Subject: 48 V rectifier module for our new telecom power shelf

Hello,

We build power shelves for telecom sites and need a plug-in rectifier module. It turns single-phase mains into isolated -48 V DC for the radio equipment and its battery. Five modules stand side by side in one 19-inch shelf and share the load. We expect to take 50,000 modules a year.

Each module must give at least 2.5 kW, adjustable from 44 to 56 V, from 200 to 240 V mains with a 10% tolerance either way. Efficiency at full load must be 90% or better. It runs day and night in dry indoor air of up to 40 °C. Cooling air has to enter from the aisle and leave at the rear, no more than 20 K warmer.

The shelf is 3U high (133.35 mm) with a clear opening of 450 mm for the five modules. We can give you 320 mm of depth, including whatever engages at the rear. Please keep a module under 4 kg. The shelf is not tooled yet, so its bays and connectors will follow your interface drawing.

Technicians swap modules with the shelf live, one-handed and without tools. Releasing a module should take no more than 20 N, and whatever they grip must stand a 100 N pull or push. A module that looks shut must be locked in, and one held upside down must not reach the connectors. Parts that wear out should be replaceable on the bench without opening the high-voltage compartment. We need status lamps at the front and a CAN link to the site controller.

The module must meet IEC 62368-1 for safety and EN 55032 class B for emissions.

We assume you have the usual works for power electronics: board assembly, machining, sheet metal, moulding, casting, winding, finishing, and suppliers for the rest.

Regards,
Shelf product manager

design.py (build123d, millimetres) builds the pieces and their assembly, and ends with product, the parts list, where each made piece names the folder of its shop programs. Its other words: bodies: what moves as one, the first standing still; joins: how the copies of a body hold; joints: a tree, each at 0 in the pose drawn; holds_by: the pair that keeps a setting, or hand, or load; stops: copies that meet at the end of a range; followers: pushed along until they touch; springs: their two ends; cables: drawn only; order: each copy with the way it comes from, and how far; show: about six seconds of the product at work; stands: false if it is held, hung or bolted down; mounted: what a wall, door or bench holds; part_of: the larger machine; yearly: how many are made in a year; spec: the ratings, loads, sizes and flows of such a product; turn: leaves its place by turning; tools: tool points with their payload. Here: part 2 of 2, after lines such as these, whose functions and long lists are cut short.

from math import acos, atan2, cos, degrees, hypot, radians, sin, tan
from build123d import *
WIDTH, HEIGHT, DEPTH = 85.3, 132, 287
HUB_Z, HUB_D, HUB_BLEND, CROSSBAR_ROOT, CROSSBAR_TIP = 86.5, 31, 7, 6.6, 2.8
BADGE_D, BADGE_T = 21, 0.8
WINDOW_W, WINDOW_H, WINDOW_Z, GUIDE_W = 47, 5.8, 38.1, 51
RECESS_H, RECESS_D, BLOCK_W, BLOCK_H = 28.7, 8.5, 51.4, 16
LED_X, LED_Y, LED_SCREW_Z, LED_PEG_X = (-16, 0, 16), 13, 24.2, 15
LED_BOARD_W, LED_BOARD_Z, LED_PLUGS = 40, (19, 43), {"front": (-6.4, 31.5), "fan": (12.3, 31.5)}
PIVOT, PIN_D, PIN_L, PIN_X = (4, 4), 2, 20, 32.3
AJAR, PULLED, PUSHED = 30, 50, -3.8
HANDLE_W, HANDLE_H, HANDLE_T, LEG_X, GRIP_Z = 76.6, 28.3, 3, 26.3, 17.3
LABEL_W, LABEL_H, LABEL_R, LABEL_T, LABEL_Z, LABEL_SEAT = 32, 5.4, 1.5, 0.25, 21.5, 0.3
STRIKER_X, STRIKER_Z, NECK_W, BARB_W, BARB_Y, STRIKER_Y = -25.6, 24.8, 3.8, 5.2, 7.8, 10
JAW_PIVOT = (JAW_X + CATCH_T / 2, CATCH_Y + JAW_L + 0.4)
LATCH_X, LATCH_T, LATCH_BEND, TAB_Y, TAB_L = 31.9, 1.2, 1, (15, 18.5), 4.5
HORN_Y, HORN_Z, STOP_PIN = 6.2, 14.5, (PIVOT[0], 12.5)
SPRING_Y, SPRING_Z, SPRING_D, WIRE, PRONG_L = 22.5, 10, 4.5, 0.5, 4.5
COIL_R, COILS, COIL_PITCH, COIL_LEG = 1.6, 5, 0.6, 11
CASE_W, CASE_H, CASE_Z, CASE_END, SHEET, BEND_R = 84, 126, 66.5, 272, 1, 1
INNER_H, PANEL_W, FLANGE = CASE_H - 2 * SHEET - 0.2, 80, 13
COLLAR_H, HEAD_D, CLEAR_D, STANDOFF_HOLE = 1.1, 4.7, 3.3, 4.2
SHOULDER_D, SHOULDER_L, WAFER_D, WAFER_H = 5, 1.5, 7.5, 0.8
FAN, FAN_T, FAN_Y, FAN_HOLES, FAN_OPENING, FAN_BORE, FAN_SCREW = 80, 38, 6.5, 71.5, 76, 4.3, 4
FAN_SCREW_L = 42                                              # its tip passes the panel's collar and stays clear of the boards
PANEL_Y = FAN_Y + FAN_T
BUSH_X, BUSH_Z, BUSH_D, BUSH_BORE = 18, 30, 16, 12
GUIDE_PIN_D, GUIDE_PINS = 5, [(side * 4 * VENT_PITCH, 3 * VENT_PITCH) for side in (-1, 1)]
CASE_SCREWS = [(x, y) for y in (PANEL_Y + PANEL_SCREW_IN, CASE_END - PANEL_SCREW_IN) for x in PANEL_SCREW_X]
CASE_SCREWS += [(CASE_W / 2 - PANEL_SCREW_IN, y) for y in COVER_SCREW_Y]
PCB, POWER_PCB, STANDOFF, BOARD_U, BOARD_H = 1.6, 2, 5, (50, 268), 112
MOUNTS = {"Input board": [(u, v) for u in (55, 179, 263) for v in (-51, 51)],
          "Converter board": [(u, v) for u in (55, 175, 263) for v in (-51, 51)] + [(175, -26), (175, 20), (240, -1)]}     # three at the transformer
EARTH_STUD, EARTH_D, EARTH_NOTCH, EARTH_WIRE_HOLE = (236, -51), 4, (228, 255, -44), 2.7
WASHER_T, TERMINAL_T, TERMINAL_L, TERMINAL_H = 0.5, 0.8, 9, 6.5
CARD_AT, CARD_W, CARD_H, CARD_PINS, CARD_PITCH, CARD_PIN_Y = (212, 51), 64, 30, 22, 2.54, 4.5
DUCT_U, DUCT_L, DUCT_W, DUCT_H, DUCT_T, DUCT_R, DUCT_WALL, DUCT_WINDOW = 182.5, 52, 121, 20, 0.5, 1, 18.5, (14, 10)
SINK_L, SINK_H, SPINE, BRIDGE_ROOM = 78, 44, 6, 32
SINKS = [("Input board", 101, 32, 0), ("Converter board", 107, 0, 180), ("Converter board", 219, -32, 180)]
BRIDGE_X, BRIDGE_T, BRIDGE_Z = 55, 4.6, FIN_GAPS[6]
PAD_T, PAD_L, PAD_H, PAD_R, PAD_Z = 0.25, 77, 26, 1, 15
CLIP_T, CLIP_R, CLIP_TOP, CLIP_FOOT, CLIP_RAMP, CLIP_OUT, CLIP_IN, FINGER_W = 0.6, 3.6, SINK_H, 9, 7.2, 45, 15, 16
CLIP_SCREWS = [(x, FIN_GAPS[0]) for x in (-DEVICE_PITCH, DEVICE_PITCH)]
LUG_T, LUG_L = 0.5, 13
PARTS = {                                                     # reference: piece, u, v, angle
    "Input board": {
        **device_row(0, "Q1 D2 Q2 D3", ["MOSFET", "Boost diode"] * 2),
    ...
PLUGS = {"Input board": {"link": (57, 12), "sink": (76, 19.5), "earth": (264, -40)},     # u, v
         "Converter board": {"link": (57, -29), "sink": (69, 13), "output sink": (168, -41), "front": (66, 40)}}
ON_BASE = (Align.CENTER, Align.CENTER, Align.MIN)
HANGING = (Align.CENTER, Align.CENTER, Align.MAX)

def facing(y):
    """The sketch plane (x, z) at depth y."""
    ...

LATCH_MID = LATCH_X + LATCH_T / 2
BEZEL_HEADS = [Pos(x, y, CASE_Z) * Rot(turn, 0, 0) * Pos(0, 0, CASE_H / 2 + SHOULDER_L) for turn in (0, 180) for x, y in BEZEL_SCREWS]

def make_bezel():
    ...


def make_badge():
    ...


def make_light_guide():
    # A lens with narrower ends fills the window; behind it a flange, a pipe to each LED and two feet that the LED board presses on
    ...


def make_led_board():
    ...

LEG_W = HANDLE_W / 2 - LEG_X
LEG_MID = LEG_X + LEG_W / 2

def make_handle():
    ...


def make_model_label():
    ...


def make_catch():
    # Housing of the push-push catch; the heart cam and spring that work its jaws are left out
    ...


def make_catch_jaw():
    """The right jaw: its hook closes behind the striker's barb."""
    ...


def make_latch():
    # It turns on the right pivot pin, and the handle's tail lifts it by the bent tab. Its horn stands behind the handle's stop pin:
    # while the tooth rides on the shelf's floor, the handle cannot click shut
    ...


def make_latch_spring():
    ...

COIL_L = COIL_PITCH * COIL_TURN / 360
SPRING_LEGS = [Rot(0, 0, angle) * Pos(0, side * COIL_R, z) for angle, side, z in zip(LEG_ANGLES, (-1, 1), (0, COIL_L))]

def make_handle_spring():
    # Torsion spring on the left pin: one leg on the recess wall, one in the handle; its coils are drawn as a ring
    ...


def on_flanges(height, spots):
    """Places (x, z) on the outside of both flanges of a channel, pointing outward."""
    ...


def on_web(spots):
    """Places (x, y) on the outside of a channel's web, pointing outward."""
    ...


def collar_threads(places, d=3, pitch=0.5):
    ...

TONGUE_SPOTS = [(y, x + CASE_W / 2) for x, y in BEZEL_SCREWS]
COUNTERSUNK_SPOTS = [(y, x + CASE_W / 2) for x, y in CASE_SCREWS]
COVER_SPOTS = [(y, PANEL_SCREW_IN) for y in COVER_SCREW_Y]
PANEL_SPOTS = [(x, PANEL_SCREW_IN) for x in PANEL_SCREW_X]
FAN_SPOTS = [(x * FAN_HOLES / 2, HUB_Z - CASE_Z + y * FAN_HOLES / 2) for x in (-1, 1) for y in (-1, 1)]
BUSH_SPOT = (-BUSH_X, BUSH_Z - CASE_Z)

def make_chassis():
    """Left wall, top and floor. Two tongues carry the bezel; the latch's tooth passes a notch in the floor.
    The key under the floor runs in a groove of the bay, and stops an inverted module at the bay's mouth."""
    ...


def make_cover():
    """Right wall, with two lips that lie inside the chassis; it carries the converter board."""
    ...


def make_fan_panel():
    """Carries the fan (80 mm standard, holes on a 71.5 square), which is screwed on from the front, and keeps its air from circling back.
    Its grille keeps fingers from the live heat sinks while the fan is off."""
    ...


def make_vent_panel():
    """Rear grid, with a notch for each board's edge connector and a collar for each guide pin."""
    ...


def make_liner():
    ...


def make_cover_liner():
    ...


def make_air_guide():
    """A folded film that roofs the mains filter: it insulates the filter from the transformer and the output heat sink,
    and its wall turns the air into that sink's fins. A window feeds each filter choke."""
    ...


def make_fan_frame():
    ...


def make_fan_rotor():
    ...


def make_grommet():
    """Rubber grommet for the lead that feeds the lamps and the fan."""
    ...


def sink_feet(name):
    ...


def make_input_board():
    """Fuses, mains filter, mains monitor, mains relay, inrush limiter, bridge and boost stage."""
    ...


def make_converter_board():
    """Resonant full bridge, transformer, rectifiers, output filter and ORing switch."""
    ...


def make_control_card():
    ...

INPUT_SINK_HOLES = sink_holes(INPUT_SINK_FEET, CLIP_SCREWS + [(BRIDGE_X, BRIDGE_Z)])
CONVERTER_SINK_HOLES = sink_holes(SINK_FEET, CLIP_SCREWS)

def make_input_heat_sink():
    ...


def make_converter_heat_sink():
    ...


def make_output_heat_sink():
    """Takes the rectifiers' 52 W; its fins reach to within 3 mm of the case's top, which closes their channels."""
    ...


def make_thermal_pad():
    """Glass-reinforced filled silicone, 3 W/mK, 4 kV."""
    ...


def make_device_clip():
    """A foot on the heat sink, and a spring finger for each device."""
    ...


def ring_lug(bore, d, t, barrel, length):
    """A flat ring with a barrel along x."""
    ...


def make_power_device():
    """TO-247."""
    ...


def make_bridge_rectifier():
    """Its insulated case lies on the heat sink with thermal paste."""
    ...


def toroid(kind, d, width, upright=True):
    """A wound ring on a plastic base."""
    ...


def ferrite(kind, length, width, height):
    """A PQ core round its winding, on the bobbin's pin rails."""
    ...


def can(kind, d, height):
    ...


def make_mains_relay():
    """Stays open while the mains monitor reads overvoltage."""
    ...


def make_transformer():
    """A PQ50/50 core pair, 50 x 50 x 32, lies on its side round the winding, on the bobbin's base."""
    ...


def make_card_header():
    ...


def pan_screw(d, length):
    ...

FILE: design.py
def flat_screw(d, length, head):
    with BuildPart() as screw:
        Cone(d / 2, head / 2, (head - d) / 2, align=HANGING)
        Cylinder(d / 2, length, align=HANGING)
        with PolarLocations(0, 2, angular_range=180):
            Box(2.4, 0.6, 1, align=HANGING, mode=Mode.SUBTRACT)
    return screw.part

def make_bezel_screw():
    """Its shoulder is drawn tight on the chassis tongue, so that the bezel's plastic is held but not squeezed."""
    with BuildPart() as screw:
        Cylinder(WAFER_D / 2, WAFER_H, align=ON_BASE)
        Cylinder(SHOULDER_D / 2, SHOULDER_L, align=HANGING)
        Cylinder(1.5, SHOULDER_L + 3, align=HANGING)
        with Locations((0, 0, WAFER_H)), PolarLocations(0, 2, angular_range=180):
            Box(2.8, 0.6, 1.5, align=HANGING, mode=Mode.SUBTRACT)
    return screw.part


def ring(bore, d, height):
    with BuildPart() as body:
        Cylinder(d / 2, height, align=ON_BASE)
        Hole(bore / 2)
    return body.part


def hexagon(flats, height):
    with BuildPart() as body:
        with BuildSketch():
            RegularPolygon(flats / 2, 6, major_radius=False)
        extrude(amount=height)
    return body.part


def make_earth_stud():
    with BuildPart() as stud:
        Cylinder(EARTH_D / 2, 8, align=ON_BASE)
        chamfer(stud.edges().sort_by(Axis.Z)[-1], 0.45)
    return stud.part


def make_earth_terminal():
    # Its barrel stands upright, so that the wire arches over the board's edge
    with BuildPart() as terminal:
        Cylinder(4, TERMINAL_T, align=ON_BASE)
        Box(TERMINAL_L, 3.2, TERMINAL_T, align=(Align.MIN, Align.CENTER, Align.MIN))
        with Locations((TERMINAL_L, 0)):
            Cylinder(2.25, TERMINAL_H, align=ON_BASE)
        Hole(4.3 / 2)
    return terminal.part


def make_earth_nut():
    with BuildPart() as nut:
        add(hexagon(7, 3.2))
        Hole(EARTH_D / 2)
    return nut.part


def make_guide_pin():
    """Stands 3 beyond the mains connector; its nose takes up 1.7 each way, and brings the shelf's floating sockets in line."""
    with BuildPart() as pin:
        Cylinder(GUIDE_PIN_D / 2, DEPTH - CASE_END, align=ON_BASE)
        chamfer(pin.edges().sort_by(Axis.Z)[-1], 1.7, 3, reference=pin.faces().sort_by(Axis.Z)[-1])
        add(hexagon(7, 2.5))
        Cylinder(1.5, 4, align=HANGING)
    return pin.part


def dowel(length):
    with BuildPart() as pin:
        Cylinder(PIN_D / 2, length, align=ON_BASE)
        chamfer(pin.edges().filter_by(GeomType.CIRCLE), 0.2)
    return pin.part


def make_stop_pin():
    # A spring pin, drawn solid as it sits
    return dowel(LEG_W)


def make_pivot_pin():
    # The outer 3 mm are knurled up to 2.2 and bite into the bezel; drawn plain
    return dowel(PIN_L)


# ---------------------------------------------------------------- where things stand
LEFT = Plane((-CASE_W / 2, 0, CASE_Z), x_dir=(0, 1, 0), z_dir=(1, 0, 0)).location
RIGHT = Plane((CASE_W / 2, 0, CASE_Z), x_dir=(0, 1, 0), z_dir=(-1, 0, 0)).location
WALLS = {"Input board": LEFT, "Converter board": RIGHT}
BOARD = {name: wall * Pos(0, 0, STANDOFF) for name, wall in WALLS.items()}
TOP = {name: place * Pos(0, 0, POWER_PCB) for name, place in BOARD.items()}
SINK_AT = [TOP[name] * Location((u, v), angle) for name, u, v, angle in SINKS]
FAN_AT = Plane((0, FAN_Y, HUB_Z), x_dir=(-1, 0, 0), z_dir=(0, 1, 0)).location
FAN_PANEL_AT = Pos(0, FAN_T, CASE_Z - HUB_Z) * FAN_AT
HANDLE_AT = Pos(0, *PIVOT) * Rot(AJAR, 0, 0) * Pos(0, -PIVOT[0], -PIVOT[1])
CATCH_AT = Pos(STRIKER_X, 0, STRIKER_Z)
COIL_AT = Plane((-LEG_MID - COIL_L / 2, *PIVOT), x_dir=(0, 1, 0), z_dir=(1, 0, 0)).location
LED_BOARD_AT = facing(LED_Y + PCB).location
VENT_PANEL_AT = facing(CASE_END).location * Pos(0, CASE_Z)
EARTH_AT = LEFT * Pos(*EARTH_STUD)
UPRIGHT, FLIPPED = Rot(90, 0, 0), Rot(180, 0, 0)
CLIP_HEADS = [sorted((place * UPRIGHT * Pos(*spot, CLIP_T) for spot in CLIP_SCREWS), key=lambda head: head.position.Y) for place in SINK_AT]
LUG_AT = [front * Rot(0, 0, 180 - sink[3]) for (front, _), sink in zip(CLIP_HEADS, SINKS)]     # a thermistor under each front screw


def placed(kind):
    return [TOP[name] * Location((u, v), angle) for name, parts in PARTS.items() for piece, u, v, angle in parts.values() if piece == kind]


if __name__ == "__main__":
    device, pad, clip, pin, jaw = make_power_device(), make_thermal_pad(), make_device_clip(), make_pivot_pin(), make_catch_jaw()
    case_screw, bezel_screw, fan_screw = flat_screw(3, 5, HEAD_D), make_bezel_screw(), pan_screw(FAN_SCREW, FAN_SCREW_L)
    short_screw, sink_screw, long_screw = pan_screw(3, 6), pan_screw(3, 8), pan_screw(3, 10)
    standoff, guide_pin, thermistor = ring(3, STANDOFF_HOLE, STANDOFF), make_guide_pin(), ring_lug(3.2, 5.6, LUG_T, 2.4, LUG_L)
    filter_choke, boost_choke = toroid("Filter choke", 30, DUCT_H - 2, upright=False), toroid("Boost choke", 42, 21)
    bulk = can("Bulk capacitor", 35, 50)
    assembly = Compound(children=[
        Location() * make_bezel(),  # Bezel-1
        facing(BADGE_T).location * Pos(0, HUB_Z) * make_badge(),  # Badge-1
        Pos(0, 0, WINDOW_Z) * make_light_guide(),  # Light guide-1
        LED_BOARD_AT * make_led_board(),  # LED board-1
        LED_BOARD_AT * Pos(0, LED_SCREW_Z) * FLIPPED * pan_screw(2.2, 6.5),  # LED screw-1
        HANDLE_AT * make_handle(),  # Handle-1
        HANDLE_AT * facing(LABEL_SEAT).location * Pos(0, LABEL_Z) * make_model_label(),  # Model label-1
        *[Pos(x - PIN_L / 2, *PIVOT) * Rot(0, 90, 0) * pin for x in (-PIN_X, PIN_X)],  # Pivot pin
        HANDLE_AT * Pos(LEG_X, *STOP_PIN) * Rot(0, 90, 0) * make_stop_pin(),  # Stop pin-1
        CATCH_AT * make_catch(),  # Catch-1
        *[CATCH_AT * Rot(0, turn, 0) * jaw for turn in (0, 180)],  # Catch jaw
        Plane.YZ.offset(LATCH_X).location * make_latch(),  # Latch-1
        Pos(LATCH_MID, SPRING_Y, SPRING_Z) * make_latch_spring(),  # Latch spring-1
        COIL_AT * make_handle_spring(),  # Handle spring-1
        *[place * bezel_screw for place in BEZEL_HEADS],  # Bezel screw
        LEFT * make_chassis(),  # Chassis-1
        RIGHT * make_cover(),  # Cover-1
        FAN_PANEL_AT * make_fan_panel(),  # Fan panel-1
        VENT_PANEL_AT * make_vent_panel(),  # Vent panel-1
        *[VENT_PANEL_AT * place * guide_pin for place in on_web(GUIDE_PINS)],  # Guide pin
        *[LEFT * place * case_screw for place in on_flanges(CASE_H, COUNTERSUNK_SPOTS)],  # Case screw
        LEFT * Pos(0, 0, SHEET) * make_liner(),  # Liner-1
        RIGHT * Pos(0, 0, SHEET) * make_cover_liner(),  # Cover liner-1
        EARTH_AT * make_earth_stud(),  # Earth stud-1
        EARTH_AT * Pos(0, 0, SHEET) * ring(4.3, 8, WASHER_T),  # Toothed washer-1
        EARTH_AT * Pos(0, 0, SHEET + WASHER_T) * make_earth_terminal(),  # Earth terminal-1
        EARTH_AT * Pos(0, 0, SHEET + WASHER_T + TERMINAL_T) * make_earth_nut(),  # Earth nut-1
        FAN_AT * make_fan_frame(),  # Fan frame-1
        FAN_AT * make_fan_rotor(),  # Fan rotor-1
        *[FAN_PANEL_AT * Pos(0, 0, -FAN_T) * place * fan_screw for place in on_web(FAN_SPOTS)],  # Fan screw
        FAN_PANEL_AT * Pos(*BUSH_SPOT) * make_grommet(),  # Grommet-1
        *[wall * Pos(*spot) * standoff for name, wall in WALLS.items() for spot in MOUNTS[name]],  # Standoff
        BOARD["Input board"] * make_input_board(),  # Input board-1
        TOP["Input board"] * Pos(DUCT_U, 0, DUCT_H + DUCT_T) * FLIPPED * make_air_guide(),  # Air guide-1
        BOARD["Converter board"] * make_converter_board(),  # Converter board-1
        *[top * Pos(*spot) * short_screw for name, top in TOP.items() for spot in MOUNTS[name]],  # Board screw
        TOP["Converter board"] * Pos(*CARD_AT) * Pos(0, CARD_PITCH / 2 + PCB) * UPRIGHT * make_control_card(),  # Control card-1
        placed("Card header")[0] * make_card_header(),  # Card header-1
        SINK_AT[0] * make_input_heat_sink(),  # Input heat sink-1
        SINK_AT[1] * make_converter_heat_sink(),  # Converter heat sink-1
        SINK_AT[2] * make_output_heat_sink(),  # Output heat sink-1
        *[BOARD[name] * Pos(*spot) * FLIPPED * sink_screw for name in BOARD for spot in sink_feet(name)],  # Sink screw
        *[place * UPRIGHT * Pos(0, PAD_Z) * pad for place in SINK_AT],  # Thermal pad
        *[place * clip for place in SINK_AT],  # Device clip
        *[place * thermistor for place in LUG_AT],  # Thermistor
        *[place * short_screw for front, rear in CLIP_HEADS for place in (front * Pos(0, 0, LUG_T), rear)],  # Clip screw
        SINK_AT[0] * UPRIGHT * Pos(BRIDGE_X, BRIDGE_Z, BRIDGE_T) * long_screw,  # Bridge screw-1
        placed("Bridge rectifier")[0] * make_bridge_rectifier(),  # Bridge rectifier-1
        *[place * device for place in placed("MOSFET")],  # MOSFET
        *[place * device for place in placed("Boost diode")],  # Boost diode
        *[place * device for place in placed("Output diode")],  # Output diode
        *[place * filter_choke for place in placed("Filter choke")],  # Filter choke
        *[place * boost_choke for place in placed("Boost choke")],  # Boost choke
        *[place * bulk for place in placed("Bulk capacitor")],  # Bulk capacitor
        placed("Mains relay")[0] * make_mains_relay(),  # Mains relay-1
        placed("Series inductor")[0] * ferrite("Series inductor", 28, 33, 32),  # Series inductor-1
        placed("Transformer")[0] * make_transformer(),  # Transformer-1
        placed("Output choke")[0] * toroid("Output choke", 30, 16),  # Output choke-1
        placed("Output capacitor")[0] * can("Output capacitor", 18, 35.5),  # Output capacitor-1
    ])

# ---------------------------------------------------------------- product
def copies(piece, last, first=1):
    return [f"{piece}-{k}" for k in range(first, last + 1)]


def made(name, material, finish, **more):
    return {name: {"folder": name.lower().replace(" ", "_"), "material": material, "finish": finish, **more}}


def bought(name, what, finish, material, grams, **more):
    return {name: {"bought": what, "finish": finish, "material": material, "grams": grams, **more}}


def put(names, way, travel):
    return {"put": names if isinstance(names, list) else [names], "from": way, "travel": travel}


def at(place, *point):
    return list((place * Pos(*point)).position)


def m3(root, tip):
    return [{"male": True, "d": 3, "pitch": 0.5, "from": [0, 0, root], "to": [0, 0, tip]}]


def sink_threads(holes):
    return [{"male": False, "d": 3, "pitch": 0.5, "from": mouth, "to": Vector(mouth) + Vector(way) * depth} for mouth, way, depth in holes]


ROWS = [(name, ref, part[0]) for name, parts in PARTS.items() for ref, part in parts.items()]
COPY = {(name, ref): f"{kind}-{[row[2] for row in ROWS[:k + 1]].count(kind)}" for k, (name, ref, kind) in enumerate(ROWS)}
SINK_COPIES = [f"{kind} heat sink-1" for kind in ("Input", "Converter", "Output")]
CLIPPED = [[COPY[sink[0], ref] for ref in refs.split()] for sink, refs in zip(SINKS, ("Q1 D2 Q2 D3", "Q1 Q2 Q3 Q4", "D1 D2 D3 D4"))]
X, Y, Z, BACK_X, FRONT, DOWN = [1, 0, 0], [0, 1, 0], [0, 0, 1], [-1, 0, 0], [0, -1, 0], [0, 0, -1]

def sink_steps(k):
    steps = [{"put": [SINK_COPIES[k]]}, put(f"Thermal pad-{k + 1}", DOWN, 20), put(CLIPPED[k], DOWN, 20),
             put(f"Device clip-{k + 1}", DOWN, 20), put(f"Thermistor-{k + 1}", DOWN, 20), put(copies("Clip screw", 2 * k + 2, 2 * k + 1), DOWN, 20)]
    return {"group": f"sink {k + 1}", "steps": steps + ([] if k else [put("Bridge rectifier-1", DOWN, 20), put("Bridge screw-1", DOWN, 20)])}


def standing(name):
    """The large parts that go on a board by themselves."""
    return [copy for (board, _), copy in COPY.items() if board == name and copy not in sum(CLIPPED, ["Bridge rectifier-1", "Card header-1"])]


def case_screws(first, last):
    """The same screws underneath and on top."""
    n = len(CASE_SCREWS)
    return [put(copies("Case screw", last, first), DOWN, 10), put(copies("Case screw", last + n, first + n), Z, 10)]


def plug(board, name, height=7):
    """A cable's end on a power board."""
    return ["frame", at(TOP[board], *PLUGS[board][name], height), BACK_X if board == "Input board" else X]


def front_plug(name, way):
    return ["frame", at(LED_BOARD_AT, *LED_PLUGS[name], -7), way]


def along(way):
    return [["frame", *stop] for stop in way]


def lead(d, *through, finish="black rubber"):
    return {"d": d, "finish": finish, "through": through}


GREY, SHEET_STEEL = "#b4b8bd plastic", "galvanised steel DX51D"
FAN_NAME = "fan 80 x 38 12 V 12 W 80 CFM 220 Pa, ball bearings, PWM and tacho"
CATCH = ("push-push catch, snap-in 9 x 5, for an arrow-head striker, 6 N", "black plastic", "acetal (POM)")
JAWS = [("right jaw", "Catch jaw-1", 1), ("left jaw", "Catch jaw-2", -1)]
PANEL_THREADS = collar_threads(on_flanges(INNER_H, PANEL_SPOTS))
INPUT_MOUNTS, ALL_MOUNTS = len(MOUNTS["Input board"]), sum(map(len, MOUNTS.values()))
SINK_PLUGS = [plug("Input board", "sink"), plug("Converter board", "sink"), plug("Converter board", "output sink")]

# The ways of the leads, as places and directions
FAN_LOOP = [([6, 38, 40], BACK_X), ([-10, 40, 28], DOWN), ([0, 40, 18], X)]
FRONT_LOOP = [([-7, 32, 20], DOWN), ([6, 33, 8], X), ([BUSH_X, 34, 20], Z)]
SINK_WAYS = [[], [], [(at(SINK_AT[2], SINK_L / 2 + x, y, z), way) for x, y, z, way in ((0.5, -2.3, 33, X), (0.5, -2.3, 23, X), (6, 3, 15, [0.3, -1, 0.7]))]]
EARTH_START, EARTH_END = Vector(at(EARTH_AT, TERMINAL_L, 0, SHEET + WASHER_T + TERMINAL_H)), plug("Input board", "earth", 0)
EARTH_SPAN = (Vector(EARTH_END[1]) - EARTH_START).project_to_plane(Plane.YZ)
EARTH_ARCH = [(list(EARTH_START), X), (list(EARTH_START + (EARTH_SPAN + Vector(X) * EARTH_SPAN.length) / 2), list(EARTH_SPAN.normalized()))]

product = {
    "name": "48 V 2900 W telecom rectifier module",
    "yearly": 50000,
    "pieces": {
        **made("Bezel", "PC-ABS V0", GREY),
        **made("Handle", "PC-ABS V0", GREY),
        **made("Badge", "aluminium 5052-H32", "aluminium"),
        **made("Light guide", "PC", "clear"),
        **made("Model label", "PET", "#b9babb plastic"),
        **made("Latch", "steel HC340LA", "zinc steel"),
        **made("Latch spring", "stainless steel 304", "stainless steel"),
        **made("Handle spring", "stainless spring steel 301", "stainless steel", flexible=True),
        **made("Chassis", SHEET_STEEL, "zinc steel", threads=collar_threads(on_flanges(CASE_H, TONGUE_SPOTS))),
        **made("Cover", SHEET_STEEL, "zinc steel", threads=collar_threads(on_flanges(INNER_H, COVER_SPOTS))),
        **made("Fan panel", SHEET_STEEL, "zinc steel", threads=PANEL_THREADS + collar_threads(on_web(FAN_SPOTS), FAN_SCREW, 0.7)),
        **made("Vent panel", SHEET_STEEL, "zinc steel", threads=PANEL_THREADS + collar_threads(on_web(GUIDE_PINS))),
        **made("Liner", "PC V0", "black plastic"),
        **made("Cover liner", "PC V0", "black plastic"),
        **made("Air guide", "PC V0", "black plastic"),
        **made("Input board", "FR4", "green plastic"),
        **made("Converter board", "FR4", "green plastic"),
        **made("Control card", "FR4", "green plastic"),
        **made("LED board", "FR4", "black plastic"),
        **made("Input heat sink", "aluminium 6063-T6", "aluminium", threads=sink_threads(INPUT_SINK_HOLES)),
        **made("Converter heat sink", "aluminium 6063-T6", "aluminium", threads=sink_threads(CONVERTER_SINK_HOLES)),
        **made("Output heat sink", "aluminium 6063-T6", "aluminium", threads=sink_threads(CONVERTER_SINK_HOLES)),
        **made("Thermal pad", "silicone", "#d8b8b0 plastic"),
        **made("Device clip", "stainless spring steel 301", "stainless steel", flexible=True),
        **bought("Catch", *CATCH, 0.8, flexible=True),
        **bought("Catch jaw", *CATCH, 0.1),
        **bought("Fan frame", FAN_NAME, "#0c0c0e plastic", "PBT-GF30 V0", 120),
        **bought("Fan rotor", FAN_NAME, "#0c0c0e plastic", "PBT-GF30 V0", 55),
        **bought("Grommet", f"grommet {BUSH_D} x {BUSH_BORE} for {SHEET} mm sheet", "black rubber", "rubber", 1),
        **bought("Bridge rectifier", "bridge rectifier GBJ 600 V 35 A, loss 22 W", "black plastic", "epoxy", 7),
        **bought("MOSFET", "MOSFET TO-247 650 V 45 A, loss 8 W", "black plastic", "epoxy", 6),
        **bought("Boost diode", "dual SiC diode TO-247 600 V 20 A, loss 7 W", "black plastic", "epoxy", 6),
        **bought("Output diode", "dual fast diode TO-247 200 V 60 A, loss 13 W", "black plastic", "epoxy", 6),
        **bought("Filter choke", "common-mode choke 2 x 1.5 mH 20 A, leakage 9 uH, loss 3 W", "copper", "ferrite and copper", 45),
        **bought("Boost choke", "powder-core choke 300 uH 10 A, loss 9 W", "copper", "iron powder and copper", 150),
        **bought("Bulk capacitor", "electrolytic capacitor 560 uF 450 V 35 x 50, 105 C", "#4a2a26 plastic", "aluminium", 70),
        **bought("Mains relay", "power relay 32 x 27 x 20, one make contact 30 A 277 V AC, 1.5 kV across the open contact, 12 V coil",
                 "black plastic", "brass and PBT", 26),
        **bought("Series inductor", "ferrite inductor PQ32 15 uH 12 A, 35 A peak, loss 6 W", "#3a3a3c plastic", "ferrite and copper", 90),
        **bought("Transformer", "ferrite transformer PQ50/50, horizontal, 100 kHz 3 kVA 15:2+2 120 uH, reinforced insulation, loss 18 W",
                 "#3a3a3c plastic", "ferrite and copper", 380),
        **bought("Output choke", "powder-core choke 1 uH 60 A, loss 3 W", "copper", "iron powder and copper", 60),
        **bought("Output capacitor", "electrolytic capacitor 2200 uF 63 V 18 x 35.5, 105 C", "#4a2a26 plastic", "aluminium", 15),
        **bought("Thermistor", "NTC thermistor 10k in an M3 ring lug, with lead and plug", "tin", "brass", 0.4),
        **bought("Card header", f"right-angle pin header 1 x {CARD_PINS}, {CARD_PITCH} pitch", "black plastic", "brass and PBT", 2),
        # Nibs under the case screws' heads lock them and bond cover and panels to the chassis
        **bought("Case screw", "undercut countersunk screw M3x5 with nibs, head 4.7 x 0.9, cross recess", "zinc steel", "steel", 0.3,
                 threads=m3(1.5 - HEAD_D / 2, -5)),
        **bought("Bezel screw", f"shoulder screw M3x3, shoulder {SHOULDER_D} x {SHOULDER_L}, wafer head, cross recess", "zinc steel", "steel", 0.6,
                 threads=m3(-SHOULDER_L, -SHOULDER_L - 3)),
        **bought("Guide pin", f"guide pin {GUIDE_PIN_D} x {DEPTH - CASE_END} with an M3 stud", "nickel", "steel", 3, threads=m3(0, -4)),
        # The screws inside carry a thread-locking patch
        **{name: {"bought": "ISO7045 M3x6"} for name in ("Board screw", "Clip screw")},
        "Sink screw": {"bought": "ISO7045 M3x8"},
        "Bridge screw": {"bought": "ISO7045 M3x10"},
        **bought("Fan screw", f"wafer head screw M{FAN_SCREW}x{FAN_SCREW_L}, head 8 x 1.5, cross recess", "blackened steel", "steel", 4,
                 threads=[{"male": True, "d": FAN_SCREW, "pitch": 0.7, "from": [0, 0, 0], "to": [0, 0, -FAN_SCREW_L]}]),
        "Earth stud": {"bought": f"STUD M{EARTH_D}x8"},
        "Earth nut": {"bought": f"ISO4032 M{EARTH_D}"},
        **bought("Toothed washer", "toothed lock washer DIN 6798 A 4.3", "zinc steel", "spring steel", 0.1),
        **bought("Earth terminal", "crimp ring terminal DIN 46234 4-2.5, angled 90 degrees, on the earth wire", "tin", "copper", 1),
        "LED screw": {"bought": "TAPPING 2.2x6.5"},
        "Standoff": {"bought": f"STANDOFF M3x{STANDOFF}"},
        **bought("Pivot pin", f"hardened hinge pin {PIN_D} x {PIN_L}, one end knurled", "stainless steel", "stainless steel 420", 0.5),
        **bought("Stop pin", f"slotted spring pin ISO 8752 {PIN_D} x {LEG_W:.0f}", "stainless steel", "stainless spring steel 301", 0.2),
    },
    "bodies": {"frame": ["Chassis-1"], "handle": ["Handle-1", "Model label-1", "Stop pin-1"], "latch": ["Latch-1"], "rotor": ["Fan rotor-1"],
               **{name: [copy] for name, copy, _ in JAWS}},
    "joins": [
        ["Badge-1", "Bezel-1", "glue"], ["Model label-1", "Handle-1", "glue"], ["Catch-1", "Bezel-1", "snap"],
        ["Liner-1", "Chassis-1", "glue"], ["Cover liner-1", "Cover-1", "glue"], ["Grommet-1", "Fan panel-1", "snap"],
        ["Stop pin-1", "Handle-1", "press"], ["Card header-1", "Control card-1", "solder"],
        *[[pad, sink, "glue"] for pad, sink in zip(copies("Thermal pad", 3), SINK_COPIES)],
        *[[pin, "Bezel-1", "press"] for pin in copies("Pivot pin", 2)],
        *[["Air guide-1", choke, "glue"] for choke in copies("Filter choke", 2)],
        # Stud and standoffs are clinched into the sheet
        *[[copy, "Chassis-1", "press"] for copy in ("Earth stud-1", *copies("Standoff", INPUT_MOUNTS))],
        *[[copy, "Cover-1", "press"] for copy in copies("Standoff", ALL_MOUNTS, INPUT_MOUNTS + 1)],
        *[[copy, f"{board}-1", "solder"] for (board, _), copy in COPY.items()],
        *[[COPY[board, ref], f"{board}-1", "glue"] for board, ref, _ in ROWS if ref[0] in "CLT"],     # heavy parts are bedded in silicone
    ],
    "joints": [
        {"name": "handle", "type": "hinge", "on": "frame", "moves": "handle", "at": [0, *PIVOT], "axis": X,
         "range": [PUSHED - AJAR, PULLED - AJAR], "holds_by": ["Catch jaw-1", "Handle-1"]},
        {"name": "latch", "type": "hinge", "on": "frame", "moves": "latch", "at": [LATCH_MID, *PIVOT], "axis": X, "range": [0, PULLED - AJAR]},
        {"name": "fan", "type": "hinge", "on": "frame", "moves": "rotor", "at": [0, FAN_Y, HUB_Z], "axis": FRONT},
        *[{"name": name, "type": "hinge", "on": "frame", "moves": name, "at": at(CATCH_AT, side * JAW_PIVOT[0], JAW_PIVOT[1], 0),
           "axis": [0, 0, side], "range": [0, 3]} for name, _, side in JAWS],
    ],
    "stops": [{"joint": "handle", "at": angle - AJAR, "between": ["Handle-1", "Bezel-1"]} for angle in (PUSHED, PULLED)]
             + [{"joint": "latch", "at": 0, "between": ["Latch-1", "Bezel-1"]}],
    "followers": [{"joint": "latch", "between": ["Latch-1", "Handle-1"], "toward": -1},
                  *[{"joint": name, "between": [copy, "Handle-1"], "toward": -1} for name, copy, _ in JAWS]],
    "springs": [
        {"copy": "Latch spring-1", "from": ["latch", [LATCH_MID, SPRING_Y, SPRING_Z]], "to": ["frame", [LATCH_MID, SPRING_Y, RECESS_H]]},
        {"copy": "Handle spring-1", "from": ["frame", at(COIL_AT * SPRING_LEGS[0], COIL_LEG, 0, 0)],
         "to": ["handle", at(COIL_AT * SPRING_LEGS[1], COIL_LEG, 0, 0)]},
    ],
    # Each sleeved lead is drawn as one cord without its plugs
    "cables": [
        # Two loops under the fan let the bezel come 40 forward, where its plugs are reached
        lead(3, ["frame", [BUSH_X, PANEL_Y - 9, HUB_Z - FAN / 2 + 4.5], DOWN], *along(FAN_LOOP), front_plug("fan", FRONT)),
        lead(4.5, front_plug("front", Y), *along(FRONT_LOOP), ["frame", [BUSH_X, PANEL_Y, BUSH_Z], Y], plug("Converter board", "front")),
        # The 400 V link has slack, so that it is plugged in before the cover goes on
        lead(5, [*plug("Input board", "link", 11)[:2], X], ["frame", [-5, PANEL_Y + 9, BUSH_Z + 12], X], plug("Converter board", "link", 11)),
        # The output sink's lead is bedded in silicone along its clip's end, so that it cannot reach the live input sink;
        # its silicone sleeve, with a 0.5 wall, is reinforced insulation in case the bedding fails
        *[lead(d, ["frame", at(lug, LUG_L, 0, 1.3), FRONT], *along(way), end)
          for d, lug, way, end in zip((1.5, 1.5, 2.5), LUG_AT, SINK_WAYS, SINK_PLUGS)],
        # Protective earth, 2.5 mm2, green and yellow
        lead(3.5, *along(EARTH_ARCH), EARTH_END, finish="green rubber"),
    ],
    # The case screws are all started before any is tightened; fan and bezel go on last, so the fan is changed from the front
    "order": [
        {"put": ["Chassis-1"]}, put(["Earth stud-1", *copies("Standoff", INPUT_MOUNTS)], BACK_X, 10), put("Liner-1", X, 90),
        sink_steps(0),
        {"group": "input", "steps": [{"put": ["Input board-1"]}, put("@sink 1", X, 55), put(copies("Sink screw", 2), BACK_X, 12),
                                     put(standing("Input board"), X, 75)]},
        put("@input", X, 95), put(copies("Board screw", INPUT_MOUNTS), X, 90),
        put("Toothed washer-1", X, 90), put("Earth terminal-1", X, 90), put("Earth nut-1", X, 90), put("Air guide-1", X, 90),
        sink_steps(1), sink_steps(2),
        {"group": "card", "steps": [{"put": ["Control card-1"]}, put("Card header-1", Z, 10)]},
        {"group": "converter", "steps": [{"put": ["Converter board-1"]}, put("@sink 2", BACK_X, 55), put("@sink 3", BACK_X, 55),
                                         put(copies("Sink screw", 6, 3), X, 12), put(standing("Converter board"), BACK_X, 60),
                                         put("@card", BACK_X, 60)]},
        {"group": "cover", "steps": [{"put": ["Cover-1"]}, put(copies("Standoff", ALL_MOUNTS, INPUT_MOUNTS + 1), X, 10),
                                     put("Cover liner-1", BACK_X, 20), put("@converter", BACK_X, 20),
                                     put(copies("Board screw", ALL_MOUNTS, INPUT_MOUNTS + 1), BACK_X, 60)]},
        {"group": "fan panel", "steps": [{"put": ["Fan panel-1"]}, put("Grommet-1", FRONT, 10)]},
        {"group": "vent panel", "steps": [{"put": ["Vent panel-1"]}, put(copies("Guide pin", 2), Y, 10)]},
        put("@fan panel", X, 90), put("@vent panel", Y, 30), *case_screws(1, 4), put("@cover", X, 60), *case_screws(5, 7),
        put(["Fan frame-1", "Fan rotor-1"], FRONT, 45), put(copies("Fan screw", 4), FRONT, 45),
        {"group": "grip", "steps": [{"put": ["Handle-1"]}, put("Model label-1", FRONT, 10), put("Stop pin-1", X, 15)]},
        {"group": "front", "steps": [
            {"put": ["Bezel-1"]}, put("Badge-1", FRONT, 10), put("Light guide-1", Y, 25), put("LED board-1", Y, 15), put("LED screw-1", Y, 15),
            put(["Catch-1", *copies("Catch jaw", 2)], FRONT, 30),
            {"put": ["Latch-1"], "path": [[0, 0, 0.9], [0, 30, 0]]}, put("Latch spring-1", Y, 15),
            put("Handle spring-1", FRONT, 20), {**put("@grip", FRONT, 30), "turn": {"at": [0, *PIVOT], "axis": X, "angle": -20}},
            put("Pivot pin-1", BACK_X, 25), put("Pivot pin-2", X, 25)]},
        put("@front", FRONT, 50), put(copies("Bezel screw", 2), Z, 10), put(copies("Bezel screw", 4, 3), DOWN, 10),
    ],
    "show": [
        {"move": {"handle": PUSHED - AJAR}, "seconds": 0.9}, {"move": {"handle": -AJAR}, "seconds": 0.2},
        {"light": True, "seconds": 0.5}, {"move": {"fan": 1440}, "seconds": 2.5, "steady": True},
        {"move": {"handle": PUSHED - AJAR}, "seconds": 0.4}, {"move": {"handle": 0}, "seconds": 0.4},
        {"move": {"handle": PULLED - AJAR}, "seconds": 0.7}, {"move": {"handle": 0}, "seconds": 0.5},
    ],
    "stands": False, "mounted": ["Chassis-1"], "part_of": "19-inch 3U power shelf",
    "spec": {
        "size": [WIDTH, None, HEIGHT], "grams": 3500, "volts": 230, "watts": 2900,
        "mates": [["Fan frame-1", "fan 80"], ["Fan panel-1", "fan 80 seat"]],
        "swap": {"pull": FRONT, "grip": "Handle-1", "release": "handle", "tools": False},
        "air": {"in": FRONT, "watts": 250, "rise": 15},
        "live": {"Input heat sink-1": 400, "Converter heat sink-1": 400},     # both are tied to the 400 V bus's minus
        "loads": [{"on": "Handle-1", "newtons": 100, "way": FRONT}],
    },
}
